**Robotic angiography C-arm stand with patient table**

**Who needs it**
- A hospital group equips catheter labs, where X-rays guide work inside blood vessels.
- The rooms run two shifts. Equipment is bumped, splashed and wiped with disinfectant after every patient.
- The product is a floor-mounted, motor-driven C-arm with a floating patient table and monitors.
- Volume: 300 a year.

**Beam**
- Sweeps 200° round the patient's long axis in 6 s or less.
- Tilts 40° toward the head and 40° toward the feet.
- Beam centre stays within 2 mm at every angle.
- Detector face travels at least from 200 to 400 mm from the beam centre.
- 900 mm free from the beam centre toward the patient's head.
- The stand swings 90° each way round the patient. With the power off, two people can swing it.

**Table**
- Carries a 204 kg patient in every position, and four times that weight in a static test.
- Travels 1,500 mm lengthways and 120 mm to each side.
- Top goes down to 900 mm or lower, and rises by 250 mm.
- Turns 90° each way.
- Standard 25 × 10 mm accessory rails, 400 N on each.

**Safety and service**
- A touch stops all drives.
- No single drive failure lets anything fall toward the patient.
- Motors can be changed with stand and table still anchored.
- IEC 60601-1 and IEC 60601-2-43.

**What it must fit**
- Bought imaging units: tube 46 kg, high-voltage tank 26 kg, collimator 22 kg, 31 cm detector 19 kg. Tube and detector are water-cooled.
- Concrete floor with two 225 mm cable openings, 1,395 mm apart.
- Ceiling at 2,720 mm; the stand's moving parts stay below 2,600 mm.
- Five 19-inch monitors, VESA 100.
- 400 V supply. Generator, amplifiers and chillers stand in the next room.
- Installed mass 1,400 kg at most.

---

**1. What the brief means in newtons**

The patient weighs 204 × 9.81 = 2.0 kN. With the top run right out, the patient's centre of mass lies 2,265 mm from the table's swivel axis, which gives 4.5 kN m. The top's own weight brings that to about 5.5, and the fourfold test to about 19. On the stand, 113 kg of imaging units turn over the patient, so each axis that could let them fall needs holding torque, a brake and a backup.

**2. Three axes through one point**

The beam centre must not wander, so the vertical swivel, the horizontal pivot and the arc's own axis all cross there. A column turning on its own base would be simpler. It would stand about 1,415 mm away, though, and a 10° turn would carry the beam 246 mm off the patient. The swivel bearing therefore lies on the floor under the beam centre, and an L-shaped arm leads out to the column.

**3. The arc stands beside the patient**

An arc in the beam's plane would need an inner radius of 900 mm to leave the asked depth. With a 110 mm section it would reach 1,010 mm down, into the foot. I set the arc 455 mm aside on an offset arm instead. Its inner radius is then 655 mm, and the free depth runs to the arm's cover at 1,058 mm. The price is a steady moment on the pivot, estimated at 870 N m.

**4. Beam centre at 1,070 mm**

Upright, the tube's cover reaches 937 mm below the beam centre. That leaves 133 mm over the floor and 47 mm over the 86 mm foot. Tilted, its lower corners reach about 963 mm, and only about 20 mm are left over the foot. At 1,020 mm the two would touch.

**5. Swivel and L-arm**

- Foot and riser are hollow grey-iron castings with 12 mm walls. A steel belly plate closes the foot into a box against twist.
- Twelve anchors on a 550 mm circle hold the stand's 3.5 kN m: 4 × 3.5 / (12 × 0.55) = 2.1 kN on the worst one.
- A 200 W servo drives through 270:1 and a 120:18 gear train, 1,800:1 in all, which gives 10°/s at 3,000 rpm.
- Its clutch slips at 90 N m, or 600 N m at the ring. That is about 420 N pushed at the riser.

**6. Pivot: torque round a cable path**

A motor in line with the pivot would block the cables. I use a hollow reducer with a 64 mm way through it, and hang the motor 316 mm below on a belt. The total is 150 × 3 = 450:1, so 3,000 rpm gives 40°/s. The motor's 3.2 N m makes 1,440 N m before losses. Holding takes about 870, and a half-second ramp adds about 210. That briefly exceeds the reducer's rated 980 N m but stays well under the 2,400 N m peak. The 20 N m brake sits on the reducer's input, behind the belt, and holds 3,000 N m at the pivot.

**7. Arc: rollers, strips and two belts**

- The side rollers span 39° and the arc travels 95°, so 134° of track is used. A half circle leaves room for stops.
- The arc is an aluminium extrusion rolled to radius. Rollers would dent it, so they run on 3 mm spring-steel strips. The worst track roller bears an estimated 11 kN of its 23 kN static rating.
- A gear sector would need a true radius along the whole rolled arc. Belts follow what rolling leaves.
- The arc's weight asks about 710 N of belt pull. The motor gives 70 / 0.0509 = 1,375 N, and each of the two belts alone holds 1,900 N.

**8. Detector lift**

The moving head weighs about 470 N. On a 5 mm lead that asks 0.37 N m before friction, and the motor gives 0.48 × 2.8 = 1.34 N m at the screw. A 1.3 N m brake sits on the screw itself, so a broken belt doesn't drop the head. A safety nut under the ball nut runs clear of the thread, and catches the screw if the balls are lost.

**9. Table**

A plain sliding column guided over 187 mm would see 5.5 / 0.187 = 29 kN at each end. At a friction of 0.1 that adds 5.9 kN to the 4 kN being lifted, more than the 6 kN jack has. Four size 45 roller blocks carry the column instead. The self-locking screw has a safety nut. Above it, a cross slide with rail brakes carries the lengthways slide, whose rack drive has a clutch.

**10. Touch and cables**

- The stand's bumpers lie on switches or sensor foils. The tube's cover and bowl and the detector's face carry foils inside, though not over their whole area.
- Cables and hoses rise through the swivel ring, pass the riser and the pivot's bore, and bow to the arc in a 90 mm hose. No axis turns without end, so loops replace slip rings.
- Seven identical input boards keep most sensor leads short.
- Table leads rise beside its swivel axis, where turning only twists them.

**Making, at 300 a year**

- Sand casting: foot, riser, offset arm, tube arm. Only seats, pads and holes are machined.
- Extrusion: arc, table column, frame beams. Track grooves and rail seats are cut afterwards.
- Milling or routing from aluminium plate and block: brackets, cheeks, slides.
- Cut steel plate: floor plates, uprights.
- Thermoforming in ABS: the stand's large covers, which need draft and open backs. Injection tools that size don't suit this volume; only the small hose saddle is injection-moulded.
- Bought: bearings, reducers, motors, rails, tabletop, monitor arm.

**Assembly and service**

1. Build ring and foot on the floor plate, then lower the swivel drive through the hatch.
2. Dowel on the riser. Build the pivot unit with a shim of about 0.5 mm, picked so that bearing and reducer don't brace each other, and fit it.
3. Add the offset arm and near cheek. Set in the arc with its tube end complete, then close the far cheek.
4. Fit the arc's motor and lead the belts, already clamped to the arc, round its pulley. Add detector lift, cables and covers. Then, with the rear cover off and the arm hoisted, slip steel shims under the riser, up to about 2 mm, until it stands true under load. Drill the rear cover's two lowest holes only after that, since their posts stand on the foot.
5. Build the table upward from its base, and hang the controls last.

Stand motors come out behind covers or through the hatch. Arc and offset arm must be propped first, since their brakes come loose with their motors. The table's jack is the slow one: top, column and pedestal must come off first, though the base stays anchored.

**Check against the brief**

- Sweep: met on the axis, 222° of range, and 200° in 5 + 0.5 = 5.5 s. The tube cap passes 326 mm from the beam centre. A top set 170 mm low reaches 295 mm, so clearance with a patient is to be tested.
- Tilt: met on the axis, 50° and 45°. Over a top set 170 mm low it is missed: the tube cap meets the top's underside at about 25° with the detector toward the head, and short of 40° the other way. A cure takes a longer tube end and a higher beam centre; does the buyer need 40° with the top that low?
- Beam within 2 mm: to be tested. Dowels or pilots locate the joints from the foot to the tube arm and the lift plate, but the foot's heel sinks by an estimated 2 mm under load. That takes the whole 2 mm, so the riser is shimmed true under load. Arm and arc flex differently at each angle, which no shim cures: the test must cover both ranges.
- Detector travel: met, 170 to 470 mm.
- Free depth: met, 1,058 mm.
- Swing: met, ±100° with the monitors turned aside. By hand: about 210 N each for two people plus bearing friction, to be tested.
- Patient at 204 kg: to be tested with the top run right out.
- Fourfold load: to be tested; column and rails hold it by the sum, but the jack isn't shown to. It would bear 8.0 + 2.0 = 10 kN, and is a 6 kN jack: its static rating must be proven for that, or a larger one fitted. Of the guides, the column's blocks are the weak spot, rated 21.9 kN m against 19. On the lengthways rails, 8.0 × 2,102 / 356 / 2 = 23.6 kN pulls at each foot-side block, about 25 with the top's own weight. With the usual 60 mm between screws, about two M5 would hold the rail there, and 23.6 kN is their proof load. So the rails are drilled every 30 mm: a 92 mm block always has three screws under it, which hold 3 × 11.8 = 35.4 kN. On the cross rails each foot-side block pulls 8.0 × 2,020 / 490 / 2 = 16.5 kN. The blocks move across with the top, so pushing it aside adds nothing, and its own weight adds about 0.8. That makes about 17 kN, which a shorter block and 60 mm spacing would leave mostly to one screw, so these rails have the same long blocks and close screws. The hardest-pressed block, on the head side of the lengthways rails, bears 8.0 × 2,458 / 356 / 2 = 27.6 kN, about 29 with the top, of its 36 kN static rating. Crossways, the table's floor anchors see 19 / 0.34 / 2 = 28 kN, which anchors and slab must be proven to hold.
- Table travel: met, 1,700 mm with the stand swung aside, ±125 mm, 780 to 1,080 mm high, ±180°.
- Accessory rails: met for 400 N on the rail itself, 36 MPa at mid-span. Over one screw, 400 × 35 mm = 14 N m would put about 530 MPa on the bare M8 core, which yields at 940. Leaning on a control box, further out, is to be tested.
- Touch stop: missed in part. The stand's bumpers, parts of the tube's covers and the detector's face sense a touch; most of the lift's column, the arc, carriage, offset arm, riser, foot and table don't. The stand's plastic covers must be lined with foil except where the beam passes. Ribbon switches must guard the edges of foot and riser, the underside and ends of the table's frame, and the arc's inner edges; its outer ones run through the carriage, so how a touch there is caught must still be shown. Leads and inputs for all these must be laid out too; the carriage has no board to read them.
- Single failure: missed in part. A broken belt drops nothing, and jack and detector lift each have a safety nut. A failed brake, gearbox or pulley key on the arc, or a failed brake, reducer or input key on the pivot, isn't backed up. Arc and pivot hub each need a second, spring-applied brake gripping them directly, closed at rest, without power and when load and motor encoders disagree. The 23 mm between pivot bearing and arm are too few for such a brake, but the free depth has 1,058 − 900 = 158 mm to give. On the detector lift, the motor's own brake backs up the one on the screw, and must be good for at least 0.37 / 2.8 = 0.13 N m.
- Motor change: met, once arc and offset arm are propped.
- Disinfectant, splashes, knocks and both standards: to be tested.
- Two-shift use: life not shown. Load cycles must be worked out for bearings, reducers, rollers, belts and hose.
- Floor openings and monitors: met. Stand and table stand 1,395 mm apart, with openings of 360 and 225 mm, and the frame has five VESA 100 plates.
- Imaging units: each has its mount, but their cables and water hoses must still be laid out to fit the 64 mm way.
- 400 V: not shown; the amplifiers must be chosen for it.
- Height: met. The highest corner lies at most 1,291 mm from the beam centre, or 2,361 mm up.
- Mass: about 1,200 kg by estimate, against 1,400 kg. The pieces must be summed and the first stand weighed to show it.

One more open point: with the pivot at −117° and the arc at +45°, the hose elbow clears the foot by only about 9 mm, and the hose may brush it. The controller must bar that corner, by a limit set on the first stand; the sweep has 22° to spare.

**Next**

The model below doesn't yet have the second brakes, the added touch sensing or a longer tube end.

1. Draw and load-test the second brakes, load-test rails and safety nut, add the touch sensing, prove jack and anchors, lay out cables and hoses, choose the amplifiers, work out the load cycles: release waits for these.
2. Set up riser and hose limit on the first stand, and run the open tests above: release waits for these too.
3. Before the first stand is cast, ask the buyer about tilt. If 40° is needed with the top that low, tube end and beam centre must change before release.

design.py (build123d, millimetres) builds the pieces and their assembly, and ends with product, the parts list, where each made piece names the folder of its shop programs. Part 1 of 6:

FILE: design.py
"""Floor-mounted angiography C-arm stand with its floating patient table."""

import math
from collections import namedtuple
from functools import cache

from build123d import *


ADD, CUT, KEEP = Mode.ADD, Mode.SUBTRACT, Mode.INTERSECT
X, Y, Z = Vector(1, 0, 0), Vector(0, 1, 0), Vector(0, 0, 1)
FRONT = Plane(origin=(0, 0, 0), x_dir=X, z_dir=-Y)  # sketches in x and z; its normal is -y
SIDE = Plane(origin=(0, 0, 0), x_dir=Y, z_dir=X)  # sketches in y and z; its normal is +x

BACKLASH, KEY_PLAY, HUB_PLAY = 0.3, 0.03, 0.04


# ---------------------------------------------------------------- features

def tan(degrees):
    return math.tan(math.radians(degrees))


def polar(radius, degrees):
    return radius * math.cos(math.radians(degrees)), radius * math.sin(math.radians(degrees))


def at(x, y, z, way=Z):
    """A place whose z axis points along way."""
    way = Vector(way).normalized()
    across = X if abs(way.X) < 0.9 else Y
    return Plane(origin=(x, y, z), x_dir=across - way * across.dot(way), z_dir=way).location


def circle(centre, diameter, count, first=0):
    return [centre * Pos(*polar(diameter / 2, first + 360 * k / count)) for k in range(count)]


def grid(centre, across, along):
    return [centre * Pos(u, v) for u in across for v in along]


def block(x0, x1, y0, y1, z0, z1, mode=ADD):
    add(Solid.make_box(abs(x1 - x0), abs(y1 - y0), abs(z1 - z0), Plane((min(x0, x1), min(y0, y1), min(z0, z1)))), mode=mode)


def rod(places, diameter, z0, z1, mode=ADD):
    """A cylinder along the z axis of each place."""
    one = Solid.make_cylinder(diameter / 2, abs(z1 - z0), Plane((0, 0, min(z0, z1))))
    add([one.moved(p) for p in (places if isinstance(places, list) else [places])], mode=mode)


def bore(places, diameter, z0, z1):
    rod(places, diameter, z0, z1, CUT)


def lead_in(place, diameter):
    """A chamfer of 1 on the mouth of a bore."""
    add(Solid.make_cone(diameter / 2 - 1, diameter / 2 + 1, 2, Plane((0, 0, -2))).moved(place), mode=CUT)


def figure(corners, inset=0.0):
    """A wire through corners (u, v) or (u, v, radius), counter-clockwise, with its sides moved in by inset."""
    edges, ends = [], []
    for before, corner, after in zip(corners[-1:] + corners[:-1], corners, corners[1:] + corners[:1]):
        p = Vector(*corner[:2])
        a, b = (p - Vector(*before[:2])).normalized(), (Vector(*after[:2]) - p).normalized()
        turn = math.atan2(a.cross(b).Z, a.dot(b))
        left = Z.cross(a + b).normalized()
        p += left * (inset / math.cos(turn / 2))
        radius = corner[2] - math.copysign(1, turn) * inset if len(corner) > 2 and corner[2] else 0
        lead = radius * abs(math.tan(turn / 2))
        ends.append((p - a * lead, p + left * math.copysign(radius / math.cos(turn / 2) - radius, turn), p + b * lead))
    for (start, middle, end), following in zip(ends, ends[1:] + ends[:1]):
        if (end - start).length > 1e-6:
            edges.append(Edge.make_three_point_arc(start, middle, end))
        if (following[0] - end).length > 1e-6:
            edges.append(Edge.make_line(end, following[0]))
    return Wire(edges)


def oblong(u0, u1, v0, v1, radius=0):
    return [(u0, v0, radius), (u1, v0, radius), (u1, v1, radius), (u0, v1, radius)]


def prism(corners, plane, w0, w1, inset=0.0):
    return Solid.extrude(plane.offset(w0) * Face(figure(corners, inset)), plane.z_dir * (w1 - w0))


def slab(corners, plane, w0, w1, mode=ADD):
    add(prism(corners, plane, w0, w1), mode=mode)


def turned(profile, place=Location(), mode=ADD):
    """A profile of (radius, z) corners revolved about the place's z axis."""
    add(Solid.revolve(Plane.XZ * Face(figure(profile)), 360, Axis.Z).moved(place), mode=mode)


def bulged(u, v, radius, rise_u, rise_v):
    """A rounded oblong 2u by 2v whose sides bow out; its corners lie in by the rises."""
    a, b = u - rise_u, v - rise_v
    bow_u, bow_v = 0.9 * (b - radius) * b / rise_u, 0.9 * (a - radius) * a / rise_v
    return [(-a, -b, radius), (0, -v, bow_v), (a, -b, radius), (u, 0, bow_u), (a, b, radius), (0, v, bow_v), (-a, b, radius), (-u, 0, bow_u)]


def drafted(corners, plane, w0, w1, draft, edge=0.0, inset=0.0, past=0.0, slope=0.0):
    """A boss from w0 to w1 that narrows by its draft, with a rounded top edge; the top may rise by slope along v.
    Inset gives the room in a wall of that thickness, which runs past the base."""
    way, side = math.copysign(1, w1 - w0), inset / math.cos(math.radians(draft))
    up = (plane.z_dir * way - plane.y_dir * tan(slope)).normalized()
    top = Plane(origin=plane.origin + plane.z_dir * w1 - up * inset, z_dir=up)
    high = w1 + way * (max(c[1] * tan(slope) for c in corners) + 1 if slope else -inset)
    solid = Solid.make_loft([plane.offset(w) * figure(corners, side + tan(draft) * way * (w - w0)) for w in (w0 - way * past, high)], True)
    if slope:
        solid = solid.split(top, Keep.BOTTOM)
    crown = min(solid.faces(), key=lambda f: abs(top.to_local_coords(f.center()).Z))
    return solid.fillet(edge - inset, crown.edges()) if edge > inset else solid


def band(path, thickness, radius):
    """The section of a sheet bent along path, whose points lie on its left face; radius is the inner one."""
    ways = [(Vector(*b) - Vector(*a)).normalized() for a, b in zip(path, path[1:])]
    left, right = [], []
    for k, point in enumerate(path):
        a, b = ways[max(k - 1, 0)], ways[min(k, len(ways) - 1)]
        out = (a + b).cross(Z).normalized()
        far, turn = Vector(*point) + out * (thickness / out.dot(a.cross(Z))), a.cross(b).Z
        radii = (0, 0) if abs(turn) < 1e-9 else (radius, radius + thickness) if turn > 0 else (radius + thickness, radius)
        left.append((*point, radii[0]))
        right.append((far.X, far.Y, radii[1]))
    return right + left[::-1]


def spur(module, teeth, first=0.0):
    """The face of an involute gear; a tooth is centred on the angle first."""
    pitch, involute = module * teeth / 2, lambda r: math.tan(a := math.acos(min(base / r, 1))) - a
    base, root = pitch * math.cos(math.radians(20)), pitch - 1.25 * module
    half = lambda r: math.degrees((math.pi * module - BACKLASH) / 4 / pitch + involute(pitch) - involute(r))
    low = max(base, root)
    radii, edges = [low + (pitch + module - low) * f for f in (0, 0.1, 0.3, 0.6, 1)], []
    for k in range(teeth):
        mid, step = first + 360 * k / teeth, 360 / teeth
        up, down = [polar(r, mid - half(r)) for r in radii], [polar(r, mid + half(r)) for r in radii[::-1]]
        foot, wide = (root + 0.07 * module, half(low) + 0.3) if base > root else (root, half(low))
        feet = [polar(r, mid + a) for r, a in ((foot, -wide), (foot, wide), (root, step / 2), (foot, step - wide))]
        edges += [Edge.make_spline(up), Edge.make_three_point_arc(up[-1], polar(pitch + module, mid), down[0]), Edge.make_spline(down),
                  Edge.make_three_point_arc(*feet[1:])]
        if base > root:
            edges += [Edge.make_line(feet[0], up[0]), Edge.make_line(down[-1], feet[1])]
    return Face(Wire(edges))


def belted(wires, step):
    """A solid lofted through the wires, in belts of so many spans."""
    belts = [face for k in range(0, len(wires) - 1, step) for face in Shell.make_loft(wires[k:k + step + 1]).faces()]
    return Solid(Shell([*belts, Face(wires[0]), Face(wires[-1])])).fix()


def flowing(rows, plane=Plane.XY, inset=0.0, past=0.0):
    """A smooth body along the plane's normal. Rows (w, u0, u1, v0, v1, fullness) are the corners of its control polygon;
    two rows at the same w close that end. Inset gives the room in a wall of that thickness, which runs past an open end."""
    mids = [rows[0], *([(p + q) / 2 for p, q in zip(a, b)] for a, b in zip(rows[1:-2], rows[2:-1])), rows[-1]]
    spans = [(k, i / 5) for k in range(len(rows) - 2) for i in range(5)] + [(len(rows) - 3, 1)]

    def point(k, t, turn):
        w, u0, u1, v0, v1, n = ((1 - t) ** 2 * a + 2 * t * (1 - t) * b + t * t * c for a, b, c in zip(mids[k], rows[k + 1], mids[k + 1]))
        c, s = math.cos(turn), math.sin(turn)
        size = (abs(c) ** n + abs(s) ** n) ** (-1 / n)
        return Vector((u0 + u1 + size * c * (u1 - u0)) / 2, (v0 + v1 + size * s * (v1 - v0)) / 2, w)

    way, wires = math.copysign(1, rows[-1][0] - rows[0][0]), []
    for k, t in spans:
        ring = []
        for turn in (math.tau * (i / 48 - 0.25) for i in range(48)):
            along = point(k, t + 1e-4, turn) - point(k, t - 1e-4, turn)
            normal = (point(k, t, turn + 1e-4) - point(k, t, turn - 1e-4)).cross(along).normalized() * way
            p = point(k, t, turn) - normal * inset
            for end, near, out in ((spans[0], rows[:2], -way), (spans[-1], rows[:-3:-1], way)):
                if (k, t) == end and near[0][0] != near[1][0]:
                    p += along * ((near[0][0] + out * past - p.Z) / along.Z)
            ring.append(p)
        wires.append(plane * Wire([Edge.make_spline(ring, periodic=True, parameters=list(range(49)))]))
    return belted(wires, 5)


def hollowed(body, place, radius, long, inset):
    """The body less a drafted hollow, whose floor lies at place and whose rim is rounded. Inset gives the room in a wall of that thickness."""
    cone = belted([Wire.make_circle(radius + inset + 4 * k / 10, Plane(place * Pos(0, 0, long * k / 10 - inset))) for k in range(11)], 2)
    solid, skin = body.cut(cone).solid(), Shell(body.faces())
    rim = [e for e in solid.edges() if all(shape.distance_to(e @ t) < 0.01 for shape in (cone, skin) for t in (0.3, 0.7))]
    return solid.fillet(WALL + 2 - inset, rim)


def shell(form, wall):
    """A formed cover: form(inset, past) less its own room."""
    add(form(0, 0))
    add(form(wall, 4), mode=CUT)


# ---------------------------------------------------------------- fasteners

# Screws are of class 10.9. Those that clamp metal go in with medium thread lock; those in covers go in dry.
CAP, FLAT, GRUB, POST = "ISO4762", "ISO10642", "ISO4026", "standoff"
PITCH = {3: 0.5, 4: 0.7, 5: 0.8, 6: 1, 8: 1.25, 10: 1.5, 12: 1.75, 16: 2}
CLEARANCE = {3: 3.4, 4: 4.5, 5: 5.5, 6: 6.6, 8: 9, 10: 11, 12: 13.5, 16: 17.5}
HEAD = {3: 5.5, 4: 7, 5: 8.5, 6: 10, 8: 13, 10: 16, 12: 18, 16: 24}
KEY = {3: 2.5, 4: 3, 5: 4, 6: 5, 8: 6, 10: 8, 12: 10, 16: 14}
COUNTERBORE = {4: 8, 5: 10, 6: 11, 8: 15, 10: 18, 12: 20}
STUD = 8  # length of a standoff's thread
WALL, TRIM = 4, 0.1  # wall of the large formed covers, and how far a trimmed edge stands off what it meets
EDGE_BREAK = 0.3  # the chamfer on cut edges that a hand meets

# A pattern of screws. Each place lies on the face under the head and points out of it; grip is what the screw passes
# before its thread, and sunk the depth of its counterbore. A standoff's length is its height.
Bolts = namedtuple("Bolts", "kind d length grip places sunk", defaults=[0])


def posts(height, places, d=4):
    return Bolts(POST, d, height, 0, places)


def on_posts(standoffs, wall=WALL, kind=FLAT, length=12):
    return Bolts(kind, standoffs.d, length, wall, [p * Pos(0, 0, standoffs.length + wall) for p in standoffs.places])


def reach(bolts):
    """How far below each place the thread is cut."""
    return math.ceil((STUD if bolts.kind == POST else bolts.sunk + bolts.length) + 1.5 * PITCH[bolts.d])


def clear(*patterns):
    for b in patterns:
        bore(b.places, CLEARANCE[b.d], 1, -b.grip - (0.5 if b.grip <= WALL else 0))
        if b.kind == FLAT:
            cone = Solid.make_cone(b.d / 2, 1.12 * b.d + 0.5, 0.62 * b.d + 0.5, Plane((0, 0, -0.62 * b.d)))
            add([cone.moved(p) for p in b.places], mode=CUT)
        elif b.sunk:
            bore(b.places, COUNTERBORE[b.d], 1, -b.sunk)


def slotted(bolts, wide, way, play):
    """Slots that let a motor be pulled along way to tension its belt."""
    for p in bolts.places:
        slab(oblong(-wide / 2 - play, wide / 2 + play, -wide / 2, wide / 2, wide / 2), Plane(origin=p.position, x_dir=way, z_dir=Plane(p).z_dir), 1, -bolts.grip, CUT)


def tapped(*patterns, through=0):
    """Threads at their major diameter; through is the thickness of a wall that they pass."""
    for b in patterns:
        bore(b.places, b.d, -b.grip, -b.grip - through if through else -reach(b))


def thread(place, d, z0, z1, male=False):
    return {"male": male, "d": d, "pitch": PITCH[d], "from": list((place * Pos(0, 0, z0)).position), "to": list((place * Pos(0, 0, z1)).position)}


def threads(*patterns):
    return [thread(p, b.d, -b.grip, -reach(b)) for b in patterns for p in b.places]


def repeated(bolts, places):
    return bolts._replace(places=[p * q for p in places for q in bolts.places])


@cache
def make_screw(kind, d, length):
    with BuildPart() as screw:
        if kind == POST:
            with BuildSketch():
                RegularPolygon(d, 6, major_radius=False)
            extrude(amount=length)
            rod(Location(), d, 0, -STUD)
            bore(Location(), d, length, length - min(12, length - 1))
        else:
            top, tip = d * (kind == CAP), [(0, -length), (0.4 * d, -length), (d / 2, 0.1 * d - length)]
            head = [(d / 2, 0), (HEAD[d] / 2, 0), (HEAD[d] / 2, 0.9 * d), (HEAD[d] / 2 - 0.1 * d, d)] if kind == CAP else [(d / 2, -0.62 * d), (1.12 * d, 0)]
            turned([*tip, *([(d / 2, 0)] if kind == GRUB else head), (0, top)])
            with BuildSketch(Plane.XY.offset(top)):
                RegularPolygon(KEY[d] / 2 if kind == CAP else 0.31 * d, 6, major_radius=False)
            extrude(amount=-0.5 * d, mode=CUT)
    return screw.part


WASHERS, THIN_NUTS = {8: (8.4, 16, 1.6), 16: (17, 30, 3)}, {8: (13, 4), 16: (24, 8)}  # ISO 7089 bore, outside, thickness; ISO 4035 flats, height


@cache
def make_washer(d):
    inner, outer, thick = WASHERS[d]
    with BuildPart() as washer:
        turned(oblong(inner / 2, outer / 2, 0, thick))
    return washer.part


@cache
def make_thin_nut(d):
    flats, high = THIN_NUTS[d]
    with BuildPart() as nut:
        with BuildSketch():
            RegularPolygon(flats / 2, 6, major_radius=False)
            Circle(d / 2, mode=CUT)
        extrude(amount=high)
        turned([(0, 0), (flats / 2, 0), (0.58 * flats, 0.06 * flats), (0.58 * flats, high - 0.06 * flats), (flats / 2, high), (0, high)], mode=KEEP)
    return nut.part


END_WASHER_T, SHAFT_SHORT = 5, 0.5  # a shaft ends short of its hub, so that the washer clamps the hub on the shoulder


def end_screw(face):
    """Holds a hub on its keyed shaft; face lies on the hub and points away from it."""
    return Bolts(FLAT, 6, 20, END_WASHER_T + SHAFT_SHORT, [face * Pos(0, 0, END_WASHER_T)])


@cache
def make_end_washer():
    with BuildPart() as washer:
        rod(Location(), 28, 0, END_WASHER_T)
        clear(end_screw(Location()))
    return washer.part


def earth_screw(place):
    """Takes the ring tag of an earth wire, on bare metal, and nothing else."""
    return Bolts(CAP, 5, 8, 0, [place])


DOWEL_D, DOWEL_LONG, DOWEL_HOLE = 8, 32, 18  # half of a dowel stands in each piece; a blind hole for it is 18 deep


def dowel_pair(a, b, way):
    """The places of a round and a diamond pin on a joint face; way points out of the piece that they are pressed into."""
    return [Plane(origin=p, x_dir=(Vector(b) - Vector(a)).cross(way), z_dir=way).location for p in (a, b)]


@cache
def make_dowel(diamond):
    """The diamond pin has a ground s6 shank, and its upper half bears only across the line of the two pins."""
    r, half_long = DOWEL_D / 2, DOWEL_LONG / 2
    with BuildPart() as pin:
        side = [(r + 0.015, 0.8), (r + 0.015, half_long - 1), (r - 0.02, half_long - 1), (r - 0.02, DOWEL_LONG - 0.8)] if diamond else [(r, 0.8), (r, DOWEL_LONG - 0.8)]
        turned([(0, 0), (r - 0.8, 0), *side, (r - 0.8, DOWEL_LONG), (0, DOWEL_LONG)])
        for way in (-1, 1) * diamond:
            slab([(-5, 0), (0, way * 2.9), (5, 0), (5, way * 5), (-5, way * 5)][::way], Plane.XY, half_long - 1, DOWEL_LONG, CUT)
    return pin.part


# ---------------------------------------------------------------- outlines of standard units

def square_case(place, side, z0, z1):
    slab(oblong(-side / 2, side / 2, -side / 2, side / 2, side / 7), Plane(place), z0, z1)


def socket(place, side, length, way=-Z):
    """The mouth of a servo's angled socket."""
    return place * at(0.66 * side, 0, -0.7 * length, way) * Pos(0, 0, 0.24 * side)


def servo(place, side, length, way=-Z):
    """A servo motor behind its flange at place: stator, brake, encoder cap and the socket for its one cable."""
    square_case(place, side, 0, -0.12 * length)
    square_case(place, 0.92 * side, 0, -0.6 * length)
    square_case(place, side, -0.6 * length, -0.8 * length)
    rod(place, 0.86 * side, 0, -length)
    slab(oblong(0, 0.68 * side, -0.16 * side, 0.16 * side), Plane(place), 0.16 * side - 0.7 * length, -0.16 * side - 0.7 * length)
    rod(socket(place, side, length, way), 0.27 * side, 0, -0.38 * side)


def keyway(d, play):
    """The width of a parallel key (DIN 6885) on a shaft d, and how far it reaches from the axis."""
    width = 3 if d <= 10 else 4 if d <= 12 else 6 if d <= 22 else 12
    return width + play, d / 2 + 0.42 * width + 3 * play


def keyed(place, d, z0, z1, mode=ADD, play=0.0):
    width, top = keyway(d, play)
    slab(oblong(0, top, -width / 2, width / 2), Plane(place), z0, z1, mode)


def set_screw(width, shaft):
    """Bears on the shaft from a pulley's groove, a quarter turn from the key."""
    d, length = (6, 20) if shaft > 20 else (3, 10) if shaft > 8 else (3, 4)
    return Bolts(GRUB, d, length, 0, [at(0, shaft / 2 + length, width / 2, Y)])


def pulley(place, pitch, teeth, width, shaft):
    """An HTD pulley with two flanges, from z = 0, a sliding fit on its keyed shaft."""
    outside = belt_seat(pitch, teeth) * 2
    rod(place, outside, 0, width)
    bore(circle(place, outside - 0.25 * pitch, teeth), 0.62 * pitch, 1.5, width - 1.5)
    rod(place, outside + pitch, 0, 1.5)
    rod(place, outside + pitch, width - 1.5, width)
    bore(place, shaft + HUB_PLAY, 0, width)
    keyed(place, shaft, 0, width, CUT, KEY_PLAY)


def belt_seat(pitch, teeth):
    return pitch * teeth / math.tau - 0.086 * pitch


def belt(place, pitch, teeth, span, z0, z1):
    """A closed belt round two pulleys, at place and span along its x axis; its teeth are left off."""
    for grow, mode in ((0.3 * pitch, ADD), (0.01, CUT)):
        big, small = (belt_seat(pitch, t) + grow for t in teeth)
        lean = math.degrees(math.acos((big - small) / span))
        a, b, c, d = polar(big, lean), polar(big, -lean), Vector(span, 0) + polar(small, -lean), Vector(span, 0) + polar(small, lean)
        loop = Wire([Edge.make_three_point_arc(a, (-big, 0), b), Edge.make_line(b, c), Edge.make_three_point_arc(c, (span + small, 0), d), Edge.make_line(d, a)])
        add(Solid.extrude(Face(loop).moved(Pos(0, 0, z0)), Z * (z1 - z0)).moved(place), mode=mode)


# Profile rails: rail width and height, height over the block, block width and length, the block's hole spacings, the screws of rail and block,
# and the pitch, diameter, counterbore and its depth of the rail's holes.
Guide = namedtuple("Guide", "rail rail_high high wide long across along rail_screw block_screw pitch hole recess sunk")
GUIDE_20 = Guide(20, 17.5, 30, 44, 77, 32, 36, 5, 5, 60, 6, 9.5, 8.5)  # HGH20CA, on balls
GUIDE_45 = Guide(45, 38, 70, 86, 187, 60, 80, 12, 10, 52.5, 14, 20, 17)  # RGH45HA, on rollers
# HGH20HA on a rail drilled at half the usual pitch, so that three screws always lie under a block; and a clamp for the same rail
LONG_20, RAIL_BRAKE = GUIDE_20._replace(long=92, along=50, pitch=30), GUIDE_20._replace(long=33, along=15)


def rail_section(g, grow=0.0):
    w, h = g.rail / 2, g.rail_high
    right = [(w + grow, -grow), (w + grow, 0.35 * h + grow), (0.78 * w + grow, 0.5 * h), (w + grow, 0.7 * h - grow), (w + grow, h + grow)]
    return right + [(-u, v) for u, v in right[::-1]]


def rail_bolts(g, length):
    gaps = int((length - 2 * g.rail_screw - 20) // g.pitch)
    stations = [(k - gaps / 2) * g.pitch for k in range(gaps + 1)]
    return Bolts(CAP, g.rail_screw, 35 if g is GUIDE_45 else 20, g.rail_high, [at(x, 0, g.rail_high) for x in stations], g.sunk)


def block_bolts(g, plate, length, kind=FLAT, sunk=0):
    return Bolts(kind, g.block_screw, length, plate, grid(at(0, 0, g.high + plate), (-g.along / 2, g.along / 2), (-g.across / 2, g.across / 2)), sunk)


@cache
def make_rail(g, length):
    """Along x, on its seat at z = 0."""
    with BuildPart() as rail:
        slab(rail_section(g), SIDE, -length / 2, length / 2)
        bore(rail_bolts(g, length).places, g.hole, 0, -g.rail_high)
        bore(rail_bolts(g, length).places, g.recess, 0, -g.sunk)
    return rail.part


@cache
def make_guide_block(g):
    with BuildPart() as carriage:
        slab(oblong(-g.wide / 2, g.wide / 2, 0.15 * g.high, g.high, 1), SIDE, -g.long / 2, g.long / 2)
        slab(rail_section(g, 0.03), SIDE, -g.long, g.long, CUT)
        bore(block_bolts(g, 0, 0).places, g.block_screw, 0, -2 * g.block_screw)
    return carriage.part


def block_threads(g):
    return [thread(p, g.block_screw, 0, -2 * g.block_screw) for p in block_bolts(g, 0, 0).places]


# The light end stops are steel posts, each on one countersunk screw
STOP_D, SLEEVE_D, SLEEVE_LONG, SHORT_STOP, TALL_STOP = 30, 38, 16, 20, 46


def stop_bolts(high, feet):
    d, length = (8, 30) if high == SHORT_STOP else (12, 65)
    return Bolts(FLAT, d, length, high, [p * Pos(0, 0, high) for p in feet])


def sleeves(bolts, below=0):
    return [p * Pos(0, 0, -SLEEVE_LONG - below) for p in bolts.places]


@cache
def make_stop(high):
    with BuildPart() as stop:
        rod(Location(), STOP_D, 0, high)
        clear(stop_bolts(high, [Location()]))
    return stop.part


@cache
def make_stop_sleeve():
    """Stretched by 3% over its post."""
    with BuildPart() as sleeve:
        turned(oblong(STOP_D / 2 - 0.5, SLEEVE_D / 2, 0, SLEEVE_LONG))
    return sleeve.part


Buffer = namedtuple("Buffer", "d long stud stud_long")
LARGE_BUFFER, SMALL_BUFFER = Buffer(32, 25, 8, 10), Buffer(20, 15, 6, 8)


def buffer_studs(b, places):
    return Bolts(CAP, b.stud, b.stud_long, 0, places)


@cache
def make_buffer(b):
    with BuildPart() as buffer:
        turned([(0, -b.stud_long), (b.stud / 2, -b.stud_long), (b.stud / 2, 0), (b.d / 2, 0), (b.d / 2, b.long, 3), (0, b.long)])
    return buffer.part


# A magnetic tape and its read head tell the true angle of the arc and of the table. The head stands on a face square to the axis, and looks along its -x.
TAPE_T, TAPE_WIDE, TAPE_GAP, READ_DEEP, READ_LONG, READ_HIGH = 1.5, 10, 1, 15, 40, 18
READ_BOLTS = Bolts(CAP, 4, 20, READ_HIGH, grid(at(READ_DEEP / 2, 0, READ_HIGH), [0], (-14, 14)), 4)


@cache
def make_read_head():
    with BuildPart() as head:
        block(0, READ_DEEP, -READ_LONG / 2, READ_LONG / 2, 0, READ_HIGH)
        clear(READ_BOLTS)
    return head.part


SENSOR_D, SENSOR_PITCH, SENSOR_LONG, SENSOR_TAIL = 8, 1, 48, 12  # M8 x 1 barrel, IEC 60947-5-2


@cache
def make_proximity_sensor():
    """With its lock nut, which stands on z = 0."""
    with BuildPart() as sensor:
        with BuildSketch():
            RegularPolygon(13 / 2, 6, major_radius=False)
        extrude(amount=4)
        rod(Location(), SENSOR_D, -SENSOR_LONG, 0)
        rod(Location(), 7, 4, SENSOR_TAIL)
    return sensor.part


BOARD_LONG, BOARD_WIDE, BOARD_THICK, BOARD_HOLES = 90, 60, 1.6, ((-40, 40), (-25, 25))
INPUT_PLUGS, BRAKE_PLUGS = (-24, -8, 8, 24), (-8, 8)  # along its -y and its -x edge; the bus plug is in the middle of its +x edge


def board_posts(place):
    return posts(10, grid(place, *BOARD_HOLES), 3)


def board_screws(place):
    return on_posts(board_posts(place), BOARD_THICK, CAP, 8)


@cache
def make_node_board():
    """Reads sixteen sensors, keys or stick axes, switches two brakes or lamps, and reports on the RS-485 bus."""
    with BuildPart() as board:
        with BuildSketch():
            RectangleRounded(BOARD_LONG, BOARD_WIDE, 3)
            with Locations(*grid(Location(), *BOARD_HOLES)):
                Circle(3.2 / 2, mode=CUT)
        extrude(amount=BOARD_THICK)
    return board.part


# ---------------------------------------------------------------- floor bearing and L-arm (origin on the floor, under the isocenter)

ISO = 1070
SWIVEL, PIVOT, SLIDE, DETECTOR = 3, 10, 1, 340

PLATE_D, PLATE_T, PLATE_BORE, ANCHOR_CIRCLE, RING_CIRCLE = 612, 14, 360, 550, 420
SEAL_D, SEAL_BORE = PLATE_D + 54, PLATE_D + 0.2
MODULE, RING_TEETH, IDLER_TEETH, PINION_TEETH = 4, 120, 24, 18
RING_TOP, SEAT_Z, RACE_R, RING_BORE = 47, 52, 190, 280
GEAR_Z0, GEAR_Z1, PINION_SHAFT, PINION_BORE = 21, 45, 19.97, 20
IDLER_X = -MODULE * (RING_TEETH + IDLER_TEETH) / 2
PINION_X = IDLER_X - MODULE * (IDLER_TEETH + PINION_TEETH) / 2
CARRIER_TOP, DRIVE_PLATE_T = RING_TOP + 1, 10
DRIVE_Z = CARRIER_TOP + DRIVE_PLATE_T
SWIVEL_DRIVE, SWIVEL_SERVO = at(PINION_X, 0, DRIVE_Z), (64, 60, 135)  # the gearbox's height, the servo's side and length

FOOT_R, FOOT_HALF, FOOT_WALL, FOOT_EDGE, SKIRT_Z, HEEL_Z, DISC_Z = 316, 152, 12, 16, 20, 38, 86
KNEE_X, KNEE_Z, RAMP_X, GUSSET_X, GUSSET_Z = -592, 216, -130, -1097, 222
RISER_BACK, RISER_FRONT, RISER_Z, RISER_HALF, HEAD_R = -1512, -1319, 455, 144, 170
HATCH = oblong(-420, -72, -95, 95, 12)
PAD_T, BAR_T, PAD_D, SEAT_RADII = 26, 16, 25, (RING_BORE / 2 - 12, RACE_R - 4)
# A solid shoulder behind the axis and a rib on each side of the hatch lead the stand's 3.5 kN m into the ring, at 35 MPa
SHOULDER_XS, RIB_XS, RIB_YS, RIB_Z = (-260, 40), (-630, -110), (97, 117), SEAT_Z + 2

BELLY_T, BELLY_HALF, BELLY_BOSS = 6, FOOT_HALF - 2, 24
SWIVEL_RANGE, SWIVEL_STOP_R, LUG_WIDE, PLUG_D = (-100, 100), 276, 16, 40
LUG_ANGLES = [limit + math.copysign(7, limit) for limit in SWIVEL_RANGE]  # the foot's two lugs meet the stop 1.4 degrees past the range
# Turning the arm brings each anchor and each screw of the outer ring under the hatch or under a plug; the middle plug lies over the cables.
PLUG_WAYS = [Pos(*polar(d / 2, a), DISC_Z) for d, a in ((ANCHOR_CIRCLE, -96), (0, 0), (ANCHOR_CIRCLE, 50), (RING_CIRCLE, 30))]

ANCHORS = Bolts(FLAT, 16, 0, PLATE_T, circle(at(0, 0, PLATE_T), ANCHOR_CIRCLE, 12, 15))  # for 5/8 in anchors
PLATE_BOLTS = Bolts(CAP, 10, 35, RING_TOP - PLATE_T, circle(at(0, 0, RING_TOP), RING_CIRCLE, 12), 11)
RING_BOLTS = Bolts(CAP, 10, 35, SEAT_Z - SKIRT_Z, [p for p in circle(at(0, 0, SKIRT_Z, -Z), 320, 12, 15) if p.position.X > -150], 13)
CARRIER_BOLTS = Bolts(CAP, 10, 25, DRIVE_PLATE_T, grid(at(0, 0, CARRIER_TOP - DRIVE_PLATE_T, -Z), (-440, -275), (-110, 110)))
DRIVE_PLATE_BOLTS = Bolts(CAP, 8, 20, DRIVE_PLATE_T, grid(at(0, 0, DRIVE_Z), (-400, -270), (-66, 66)))
IDLER_BOLT = Bolts(FLAT, 12, 25, DRIVE_PLATE_T, [at(IDLER_X, 0, DRIVE_Z)])
SWIVEL_MOTOR_BOLTS = Bolts(FLAT, 6, 20, DRIVE_PLATE_T, circle(at(PINION_X, 0, CARRIER_TOP, -Z), 94, 4, 45))
PINION_FACE = at(PINION_X, 0, GEAR_Z0, -Z)
SWIVEL_STOP_BOLT = stop_bolts(SHORT_STOP, [at(SWIVEL_STOP_R, 0, PLATE_T)])
FOOT_EARTH = earth_screw(at(-305, 87, CARRIER_TOP))
DRIVE_TIE_HOLES = grid(at(0, 0, CARRIER_TOP), (-445,), (-85, -40, 40, 85))  # the cables are tied down here, so that no pull reaches their plugs
BELLY_BOLTS = Bolts(FLAT, 8, 20, BELLY_T, [at(RISER_BACK + 32 + 210 * k, y, HEEL_Z - BELLY_T, -Z) for k in range(5) for y in (-134, 134)])
RISER_BOLTS = Bolts(CAP, 16, 50, PAD_T, grid(at(0, 0, RISER_Z + PAD_T), (-1468, -1362), (-95, 0, 95)))
RISER_DOWELS = dowel_pair((-1415, -112, RISER_Z), (-1415, 112, RISER_Z), Z)
TIE_HOLES = grid(at(-1415, 0, RISER_Z), [0], (-60, -20, 20, 60))  # for cable ties
FOOT_BAR_Z, RISER_BAR_Z, COVER_X = 250, 610, -1557
REAR_POSTS = posts(RISER_BACK - COVER_X, [at(RISER_BACK, y, z, -X) for z in (FOOT_BAR_Z, RISER_BAR_Z) for y in (-75, 75)])


@cache
def make_floor_plate():
    """Faced on top. The inner ring's screws go in through its bore."""
    with BuildPart() as plate:
        with BuildSketch():
            Circle(PLATE_D / 2)
            Circle(PLATE_BORE / 2, mode=CUT)
        extrude(amount=PLATE_T)
        clear(ANCHORS)
        tapped(SWIVEL_STOP_BOLT, PLATE_BOLTS, through=PLATE_T)
    return plate.part


@cache
def make_floor_seal():
    """Covers the joint between plate and flooring, and is bonded to both."""
    with BuildPart() as seal:
        with BuildSketch():
            Circle(SEAL_D / 2)
            Circle(SEAL_BORE / 2, mode=CUT)
        extrude(amount=5)
    return seal.part


def race(radius, z0, z1, grow=0.0):
    middle = (z0 + z1) / 2
    return [(radius + grow, z0), (radius + grow, middle - 6), (radius + grow + 6, middle), (radius + grow, middle + 6), (radius + grow, z1)]


@cache
def make_swivel_outer_ring():
    with BuildPart() as ring:
        extrude(spur(MODULE, RING_TEETH, SWIVEL + 180).moved(Pos(0, 0, PLATE_T)), RING_TOP - PLATE_T, Z)
        turned([(0, 0), (RACE_R + 0.04, 0), *race(RACE_R, SKIRT_Z, SEAT_Z, 0.04), (0, SEAT_Z)], mode=CUT)
        clear(PLATE_BOLTS)
    return ring.part


@cache
def make_swivel_inner_ring():
    with BuildPart() as ring:
        turned([(RING_BORE / 2, SKIRT_Z), *race(RACE_R, SKIRT_Z, SEAT_Z), (RING_BORE / 2, SEAT_Z)])
        clear(RING_BOLTS)
    return ring.part


def foot_plan():
    """The round foot runs out on tangents into the narrow arm."""
    touch = math.degrees(math.atan2(FOOT_HALF, KNEE_X) - math.acos(FOOT_R / math.hypot(KNEE_X, FOOT_HALF)))
    nose = FOOT_R * tan(touch / 2)
    return [(RISER_BACK - 60, -FOOT_HALF), (KNEE_X, -FOOT_HALF, 80), (FOOT_R, -nose, FOOT_R), (FOOT_R, nose, FOOT_R), (KNEE_X, FOOT_HALF, 80),
            (RISER_BACK - 60, FOOT_HALF)]


@cache
def foot_body(inset=0):
    """The foot's outside, or with inset its room; it runs on past the riser's seat and the rear face."""
    top = RISER_Z + 40
    crest = RISER_FRONT + (RISER_FRONT - GUSSET_X) * 40 / (RISER_Z - GUSSET_Z)
    side = [(RISER_BACK - 99, -99), (400, -99), (400, DISC_Z), (RAMP_X, DISC_Z, 400), (KNEE_X, KNEE_Z, 200), (GUSSET_X, GUSSET_Z, 30), (crest, top),
            (RISER_BACK - 99, top)]
    solid = drafted(foot_plan(), Plane.XY, SKIRT_Z, top + 30, 1.1, 0, inset, inset).intersect(prism(side, FRONT, -400, 400, inset)).solid()
    upper = [f for f in solid.faces() if f.normal_at().Z > 0.5 and f.center().Z < RISER_Z]
    flanks = [e for f in solid.faces() if abs(f.normal_at().Z) < 0.1 for e in f.edges()]
    return solid.fillet(max(FOOT_EDGE - inset, 6), [e for f in upper for e in f.edges() if any(e.is_same(k) for k in flanks)])


@cache
def foot_core(stock=0):
    """The foot's room, less the pads, bosses and ribs that stand in it."""
    with BuildPart() as core:
        add(foot_body(FOOT_WALL))
        block(RISER_BACK - 99, RISER_FRONT + 20, -200, 200, RISER_Z - PAD_T, RISER_Z + 99, CUT)
        turned(oblong(*SEAT_RADII, SEAT_Z - stock, 120), mode=CUT)
        shoulder = prism(oblong(*SHOULDER_XS, -400, 400), Plane.XY, RIB_Z, 130)
        add(shoulder.cut(Solid.make_cylinder(RING_BORE / 2, 200), prism(oblong(-400, 0, -RIB_YS[0], RIB_YS[0]), Plane.XY, 0, 200)), mode=CUT)
        for side in (-1, 1):
            block(*RIB_XS, side * RIB_YS[0], side * RIB_YS[1], RIB_Z, 300, CUT)
        bore([Pos(p.position.X, p.position.Y) for p in CARRIER_BOLTS.places], PAD_D, CARRIER_TOP - stock, 300)
        block(RISER_BACK - 99, RISER_BACK + BAR_T, -200, 200, FOOT_BAR_Z - 15, FOOT_BAR_Z + 15, CUT)
        for x in (-760, -1080):  # cross ribs
            block(x - 5, x + 5, -200, 200, 160, 300, CUT)
        for x, y, _ in (p.position for p in BELLY_BOLTS.places):
            slab(oblong(x - BELLY_BOSS / 2, x + BELLY_BOSS / 2, *sorted((y - math.copysign(BELLY_BOSS / 2, y), 1.3 * y)), 11), Plane.XY, 0, HEEL_Z + BELLY_BOSS, CUT)
        for angle in LUG_ANGLES:
            slab(oblong(SWIVEL_STOP_R - 14, FOOT_R + 20, -LUG_WIDE / 2, LUG_WIDE / 2, 5), Plane.XY.rotated((0, 0, angle)), SKIRT_Z + 3, DISC_Z + 20, CUT)
    return core.part


def foot_casting(stock=0):
    with BuildPart() as foot:
        add(foot_body())
        add(foot_core(stock), mode=CUT)
        block(RISER_BACK - 99, RISER_BACK, -200, 200, 0, 600, CUT)
        block(RISER_BACK - 99, 0, -200, 200, RISER_Z + stock, 600, CUT)
        block(RISER_BACK - 99, KNEE_X, -200, 200, 0, HEEL_Z, CUT)
        slab(HATCH, Plane.XY, SKIRT_Z, 300, CUT)
        bore(PLUG_WAYS, PLUG_D, 1, SEAT_Z - DISC_Z)
    return foot.part


@cache
def make_foot():
    with BuildPart() as foot:
        add(foot_casting())
        tapped(RING_BOLTS, CARRIER_BOLTS, BELLY_BOLTS)
        tapped(RISER_BOLTS, through=PAD_T)
        tapped(REAR_POSTS._replace(places=REAR_POSTS.places[:2]), through=BAR_T)
        bore(RISER_DOWELS, DOWEL_D, 0, -PAD_T)
        bore(TIE_HOLES, 6.6, 0, -PAD_T)
    return foot.part


@cache
def make_belly_plate():
    """Closes the arm from below into a box, which carries the pivot's torque without twisting."""
    with BuildPart() as plate:
        slab(oblong(RISER_BACK + 2, KNEE_X - 4, -BELLY_HALF, BELLY_HALF, 8), Plane.XY, HEEL_Z - BELLY_T, HEEL_Z)
        clear(BELLY_BOLTS)
    return plate.part


@cache
def make_plug():
    with BuildPart() as plug:
        turned([(0, -9), (PLUG_D / 2 - 1, -9), (PLUG_D / 2 + 0.6, -7), (PLUG_D / 2 + 0.6, 0), (PLUG_D / 2 + 2, 0), (PLUG_D / 2 + 1, 1), (0, 1)])
    return plug.part


@cache
def make_drive_carrier():
    """Hangs under the foot's ribs, and is open toward the ring."""
    with BuildPart() as carrier:
        slab([(-462, -128, 12), (-254, -128, 12), (-254, -55, 4), (-420, -55, 30), (-420, 55, 30), (-254, 55, 4), (-254, 128, 12), (-462, 128, 12)], Plane.XY,
             CARRIER_TOP - DRIVE_PLATE_T, CARRIER_TOP)
        bore(DRIVE_TIE_HOLES, 6.6, 0, -DRIVE_PLATE_T)
        clear(CARRIER_BOLTS)
        tapped(DRIVE_PLATE_BOLTS, FOOT_EARTH, through=DRIVE_PLATE_T)
    return carrier.part


@cache
def make_swivel_drive_plate():
    """It comes out through the hatch with motor and gears, and guards them. Its four screws are reached from above; their play sets the idler's backlash."""
    with BuildPart() as plate:
        slab(oblong(-418, -238, -78, 78, 12), Plane.XY, CARRIER_TOP, DRIVE_Z)
        bore(at(PINION_X, 0, 0), 50.5, CARRIER_TOP, DRIVE_Z)
        clear(DRIVE_PLATE_BOLTS, IDLER_BOLT, SWIVEL_MOTOR_BOLTS)
    return plate.part


IDLER_BEARING, IDLER_BEARING_Z = (25, 52, 15), GEAR_Z0 + 3  # 6205


@cache
def make_idler_pin():
    r, top = IDLER_BEARING[0] / 2 + 0.006, IDLER_BEARING_Z + IDLER_BEARING[2]
    with BuildPart() as pin:
        turned([(0, GEAR_Z0), (15.5, GEAR_Z0), (15.5, IDLER_BEARING_Z), (r, IDLER_BEARING_Z), (r, top), (r - 0.5, top + 1), (r - 0.5, CARRIER_TOP), (0, CARRIER_TOP)],
               Pos(IDLER_X, 0))
        tapped(IDLER_BOLT)
    return pin.part


@cache
def make_idler_ring(outer):
    inner, outside, wide = IDLER_BEARING
    with BuildPart() as ring:
        r0, r1 = (16.85, outside / 2) if outer else (inner / 2, 16.8)
        turned([(r0, 0, 1 - outer), (r1, 0, outer), (r1, wide, outer), (r0, wide, 1 - outer)])
    return ring.part


@cache
def make_idler_gear():
    with BuildPart() as gear:
        extrude(spur(MODULE, IDLER_TEETH, 180 / IDLER_TEETH), GEAR_Z1 - GEAR_Z0, Z)
        bore(Location(), IDLER_BEARING[1] - 0.02, 0, IDLER_BEARING_Z - GEAR_Z0 + IDLER_BEARING[2])
        bore(Location(), 45, 0, GEAR_Z1 - GEAR_Z0)
    return gear.part


@cache
def make_swivel_pinion():
    with BuildPart() as gear:
        extrude(spur(MODULE, PINION_TEETH), GEAR_Z1 - GEAR_Z0, Z)
        bore(Location(), PINION_BORE, 0, GEAR_Z1 - GEAR_Z0)
        keyed(Location(), PINION_BORE, 0, GEAR_Z1 - GEAR_Z0, CUT, KEY_PLAY)
    return gear.part


GEARBOX_NECK = 75


def servo_flange(place, high):
    return place * at(-GEARBOX_NECK, 0, high / 2, X)


def angle_gear_motor(place, high, side, length, shaft):
    """A right-angle gearbox 90 square on its face at place, with a servo toward -x."""
    square_case(place, 90, 0, high)
    rod(place, 50, -4, 0)
    rod(place * at(0, 0, high / 2, -X), side, 0, GEARBOX_NECK)
    servo(servo_flange(place, high), side, length)
    bore(place, shaft + 0.06, -4, high / 2)


@cache
def make_swivel_gear_motor():
    with BuildPart() as motor:
        angle_gear_motor(SWIVEL_DRIVE, *SWIVEL_SERVO, 25)
        tapped(SWIVEL_MOTOR_BOLTS)
    return motor.part


@cache
def make_swivel_shaft():
    with BuildPart() as shaft:
        rod(at(PINION_X, 0, 0), 25, GEAR_Z1, DRIVE_Z + SWIVEL_SERVO[0] / 2 - 0.1)
        rod(at(PINION_X, 0, 0), PINION_SHAFT, GEAR_Z0 + SHAFT_SHORT, GEAR_Z1)
        keyed(at(PINION_X, 0, 0), PINION_BORE, GEAR_Z0 + 2, GEAR_Z1 - 2)
        tapped(end_screw(PINION_FACE))
    return shaft.part


# The pivot's pieces lie along x through the isocenter
AXIS = at(0, 0, ISO, X)
PAD_X, HEAD_X, FLANGE_X, BEARING_X0, BEARING_X1, HUB_X = -1316, -1346, -1296, -1301, -1266, -1252
REDUCER_X, BRAKE_X, MOTOR_PLATE_X, PULLEY_X, PULLEY_WIDE = -1420, -1450, -1462, -1473, 28
HOUSING_R, SPIGOT_D, BEARING_BORE, BEARING_RACE, BEARING_D, WAY_D = 208, 262, 200, 130, 330, 70
REDUCER_PILOT, OUTPUT_PILOT, BRAKE_PILOT, INPUT_D, INPUT_STEP_X, BRAKE_HUB_D, DISC_R, DISC_XS = 206, 90, 120, 85, REDUCER_X - 2, 104, 78, (-1439, -1433)
PIVOT_TEETH, PIVOT_SPAN, PIVOT_RATIO = (60, 20), 316, 150
PIVOT_SHIM_T, HUB_WEB, HUB_NECK_R = 0.5, 16, 92
HUB_BACK = HEAD_X + PIVOT_SHIM_T
RISER_WALL, HOOD_Z = 12, 924
MOTOR_AXIS = at(0, 0, ISO - PIVOT_SPAN, X)
PIVOT_SERVO = (at(BRAKE_X, 0, ISO - PIVOT_SPAN, -X) * Rot(0, 0, 90), 110, 114, X)
SWITCH_BOX = at(RISER_FRONT, 0, 800, X)


def on_axis(x, way=X, z=ISO):
    return at(x, 0, z, way)


BEARING_BOLTS = Bolts(CAP, 10, 60, BEARING_X1 - PAD_X, circle(on_axis(BEARING_X1), 298, 12, 15), 11)
REDUCER_BOLTS = Bolts(CAP, 8, 35, 18, circle(on_axis(HEAD_X - 18, -X), 232, 12))
OUTPUT_BOLTS = Bolts(CAP, 12, 35, HUB_WEB + PIVOT_SHIM_T, circle(on_axis(HUB_BACK + HUB_WEB, X, 0), 122, 9))
ARM_BOLTS = Bolts(CAP, 12, 55, 34, circle(on_axis(HUB_X + 20, X, 0), 226, 12, 15))
BRAKE_BOLTS = Bolts(CAP, 8, 55, REDUCER_X - MOTOR_PLATE_X, circle(on_axis(MOTOR_PLATE_X, -X), 172, 6))
PIVOT_MOTOR_BOLTS = Bolts(CAP, 8, 20, BRAKE_X - MOTOR_PLATE_X, circle(on_axis(MOTOR_PLATE_X, -X, ISO - PIVOT_SPAN), 130, 4, 45))
HOOD_POSTS = posts(MOTOR_PLATE_X - COVER_X, [at(MOTOR_PLATE_X, y, z, -X) for z in (880, ISO + 68) for y in (-72, 72)])
REAR_SCREWS = on_posts(REAR_POSTS)._replace(places=on_posts(REAR_POSTS).places + on_posts(HOOD_POSTS).places[:2])
SCOOP_X, SCOOP_Z, SCOOP_R = -1405, 1278, 30  # the hollow in the hood's crown, at whose end a screw sits
SCOOP_POST = posts(PAD_X - SCOOP_X - WALL, [at(PAD_X, 0, SCOOP_Z - 20, -X)])
HOOD_SCREWS = on_posts(HOOD_POSTS)._replace(places=on_posts(HOOD_POSTS).places[2:] + on_posts(SCOOP_POST).places)
SWITCH_POSTS = posts(50, [SWITCH_BOX * Pos(side * 82, side * 27) for side in (-1, 1)])
LEAD_HOLES = grid(SWITCH_BOX, (-80, 80), [0])

# Stops and dog are one block, whose ends point at the axis. Two screws and a dowel bear the 13 kN of the drive's peak torque; a buffer takes the 37 J of a spin.
PIVOT_RANGE, DOG_R, DOG_WIDE, DOG_HIGH, DOG_ANGLE = (-117, 105), 186, 32, 46, 12
PIVOT_STOPS = [on_axis(FLANGE_X) * Rot(0, 0, a + math.copysign(33.5, a)) * Pos(DOG_R, 0) for a in PIVOT_RANGE]  # the dog meets their buffers 1.3 degrees past the range
PIVOT_STOP_BOLTS = Bolts(CAP, 12, 50, DOG_HIGH, grid(at(0, 0, DOG_HIGH), [0], (-15, 15)), 13)
DOG_ENDS = [Pos(-DOG_R, 0) * Rot(0, 0, side * DOG_ANGLE) * at(DOG_R + 4, 0, DOG_HIGH / 2, side * Y) for side in (1, -1)]
PIVOT_PULLEY, SMALL_PULLEY_FACE = AXIS * Pos(0, 0, PULLEY_X - PULLEY_WIDE), on_axis(PULLEY_X - PULLEY_WIDE, -X, ISO - PIVOT_SPAN)
READER = on_axis(FLANGE_X) * Rot(0, 0, 174)
READER_WAY = READER * Pos(177, -40)
READER_BOLTS = Bolts(CAP, 4, 16, 8, grid(READER * Pos(0, 0, 8), [194], (-10, 10)))


@cache
def riser_body(inset=0):
    """A channel that ends in a round head, drawn toward +x."""
    neck = math.degrees(math.acos(RISER_HALF / HEAD_R))
    low = ISO - HEAD_R * math.sin(math.radians(neck))
    side = [(RISER_HALF, RISER_Z - 60), (RISER_HALF, low - 14, 30), (HEAD_R, ISO - HEAD_R * tan(neck / 2) - 8, HEAD_R - 30), (HEAD_R, ISO + HEAD_R, HEAD_R)]
    return drafted(side + [(-c[0], *c[1:]) for c in side[::-1]], SIDE, RISER_BACK, RISER_FRONT, 1.1, FOOT_EDGE + (2 if inset else 0), inset, inset)


@cache
def riser_core():
    with BuildPart() as core:
        add(riser_body(RISER_WALL))
        block(RISER_BACK - 99, 0, -200, 200, 0, RISER_Z + PAD_T, CUT)
        block(HEAD_X, 0, -200, 200, ISO - HEAD_R, ISO + 200, CUT)
        block(RISER_BACK - 99, RISER_BACK + BAR_T, -200, 200, RISER_BAR_Z - 15, RISER_BAR_Z + 15, CUT)
    return core.part


def riser_pad(stock=0):
    return drafted(oblong(-159, 159, ISO - 159, ISO + 159, 159), SIDE, RISER_FRONT, PAD_X + stock, 3, 0, 0, 18)


def riser_casting(stock=0):
    with BuildPart() as riser:
        add([riser_body(), riser_pad(stock)])
        add(riser_core(), mode=CUT)
        block(RISER_BACK - 99, 0, -200, 200, 0, RISER_Z - stock, CUT)
        bore(AXIS, SPIGOT_D - 2 * stock, HEAD_X - 1, PAD_X + stock)
    return riser.part

@cache
def make_riser():
    with BuildPart() as riser:
        add(riser_casting())
        lead_in(on_axis(PAD_X), SPIGOT_D)
        clear(RISER_BOLTS)
        bore(RISER_DOWELS, DOWEL_D, 0, PAD_T)
        tapped(BEARING_BOLTS, through=PAD_X - HEAD_X)
        tapped(REAR_POSTS._replace(places=REAR_POSTS.places[2:]), through=BAR_T)
        tapped(SWITCH_POSTS, board_posts(SWITCH_BOX), through=RISER_WALL)
        bore(LEAD_HOLES, 24, 0, -RISER_WALL)
        bore(at(-1380, 0, READER_WAY.position.Z, -Y), 14, 130, 175)
    return riser.part


@cache
def make_pivot_housing():
    """Carries bearing and reducer on one axis: the reducer's seat is cut with the spigot, by which it is held for the bearing's."""
    r, pilot = SPIGOT_D / 2 - 0.1, REDUCER_PILOT / 2
    with BuildPart() as housing:
        turned([(pilot, HEAD_X), (r - 1, HEAD_X), (r, HEAD_X + 1), (r, PAD_X), (HOUSING_R, PAD_X), (HOUSING_R, FLANGE_X), (BEARING_D / 2 + 1, FLANGE_X),
                (BEARING_D / 2 + 0.03, FLANGE_X - 1),
                (BEARING_D / 2 + 0.03, BEARING_X0), (BEARING_RACE + 4, BEARING_X0), (BEARING_RACE + 4, BEARING_X0 - 2), (pilot, BEARING_X0 - 2)], AXIS)
        bore(BEARING_BOLTS.places, 11, 0, -BEARING_BOLTS.grip)
        tapped(REDUCER_BOLTS, READER_BOLTS, SCOOP_POST)
        tapped(repeated(PIVOT_STOP_BOLTS, PIVOT_STOPS), through=FLANGE_X - PAD_X)
        bore(PIVOT_STOPS, DOWEL_D, 0, PAD_X - FLANGE_X)
        bore(READER_WAY, 11, 0, PAD_X - FLANGE_X)
    return housing.part


@cache
def make_pivot_stop():
    ends = [(u, (DOG_R + u) * tan(DOG_ANGLE), 1) for u in (DOG_WIDE / 2, -DOG_WIDE / 2)]
    with BuildPart() as stop:
        slab([(u, -v, r) for u, v, r in ends[::-1]] + ends, Plane.XY, 0, DOG_HIGH)
        clear(PIVOT_STOP_BOLTS)
        bore(Location(), DOWEL_D, 0, DOWEL_HOLE)
        tapped(buffer_studs(LARGE_BUFFER, DOG_ENDS))
    return stop.part


@cache
def make_pivot_outer_ring():
    with BuildPart() as ring:
        turned([(BEARING_D / 2, BEARING_X0, 1.5), (BEARING_D / 2, BEARING_X1, 1.5), *race(BEARING_RACE, BEARING_X0, BEARING_X1, 0.04)[::-1]], AXIS)
        clear(BEARING_BOLTS)
    return ring.part


PIVOT_AXIS = at(0, 0, 0, X)  # the same axis, for pieces that turn on it


@cache
def make_pivot_inner_ring():
    with BuildPart() as ring:
        turned([(BEARING_BORE / 2, BEARING_X0, 1.5), *race(BEARING_RACE, BEARING_X0, BEARING_X1), (BEARING_BORE / 2, BEARING_X1, 1.5)], PIVOT_AXIS)
        tapped(ARM_BOLTS)
    return ring.part


HUB_R, HUB_PILOT = 125, 170


@cache
def make_pivot_hub():
    r, pilot, seat = BEARING_BORE / 2 - 0.02, HUB_PILOT / 2 - 0.03, OUTPUT_PILOT / 2
    with BuildPart() as hub:
        turned([(seat, HUB_BACK), (HUB_NECK_R, HUB_BACK), (HUB_NECK_R, BEARING_X0 - 1), (r - 1, BEARING_X0 - 1), (r, BEARING_X0), (r, BEARING_X1), (HUB_R, BEARING_X1), (HUB_R, HUB_X),
                (pilot, HUB_X), (pilot, HUB_X + 5), (pilot - 1, HUB_X + 6), (77, HUB_X + 6), (77, HUB_BACK + HUB_WEB), (seat, HUB_BACK + HUB_WEB)], PIVOT_AXIS)
        clear(OUTPUT_BOLTS, ARM_BOLTS)
    return hub.part


@cache
def make_pivot_shim():
    """Picked to suit the gap between hub and reducer, so that the hub's screws put no thrust on the reducer's own bearings."""
    with BuildPart() as shim:
        turned(oblong(OUTPUT_PILOT / 2 + 0.25, HUB_NECK_R, HEAD_X, HUB_BACK), PIVOT_AXIS)
        clear(OUTPUT_BOLTS)
    return shim.part


@cache
def make_reducer_case():
    """Its spigots centre it in the housing, and the brake on it."""
    pilot, rear = REDUCER_PILOT / 2 - 0.02, BRAKE_PILOT / 2 - 0.02
    with BuildPart() as case:
        turned([(45.04, REDUCER_X), (55, REDUCER_X), (55, REDUCER_X - 3), (rear, REDUCER_X - 3), (rear, REDUCER_X), (108, REDUCER_X), (108, HEAD_X - 18), (125, HEAD_X - 18),
                (125, HEAD_X), (pilot, HEAD_X), (pilot, HEAD_X + 7), (pilot - 1, HEAD_X + 8), (95.04, HEAD_X + 8), (95.04, HEAD_X - 30.04), (45.04, HEAD_X - 30.04)], AXIS)
        clear(REDUCER_BOLTS)
        tapped(BRAKE_BOLTS)
    return case.part


@cache
def make_reducer_output():
    """Its spigot enters the hub; its centre tube keeps the cables off the fast input shaft."""
    tube, mouth, pilot = WAY_D / 2 - 1, PULLEY_X - PULLEY_WIDE - 1, OUTPUT_PILOT / 2 - 0.02
    with BuildPart() as flange:
        turned([(45.04, HEAD_X - 30), (95, HEAD_X - 30), (95, HEAD_X), (pilot, HEAD_X), (pilot, HEAD_X + 5), (pilot - 1, HEAD_X + 6), (tube - 2, HEAD_X + 6),
                (tube - 2, mouth), (tube, mouth), (tube, HEAD_X - 10), (45.04, HEAD_X - 10)], PIVOT_AXIS)
        tapped(OUTPUT_BOLTS)
    return flange.part
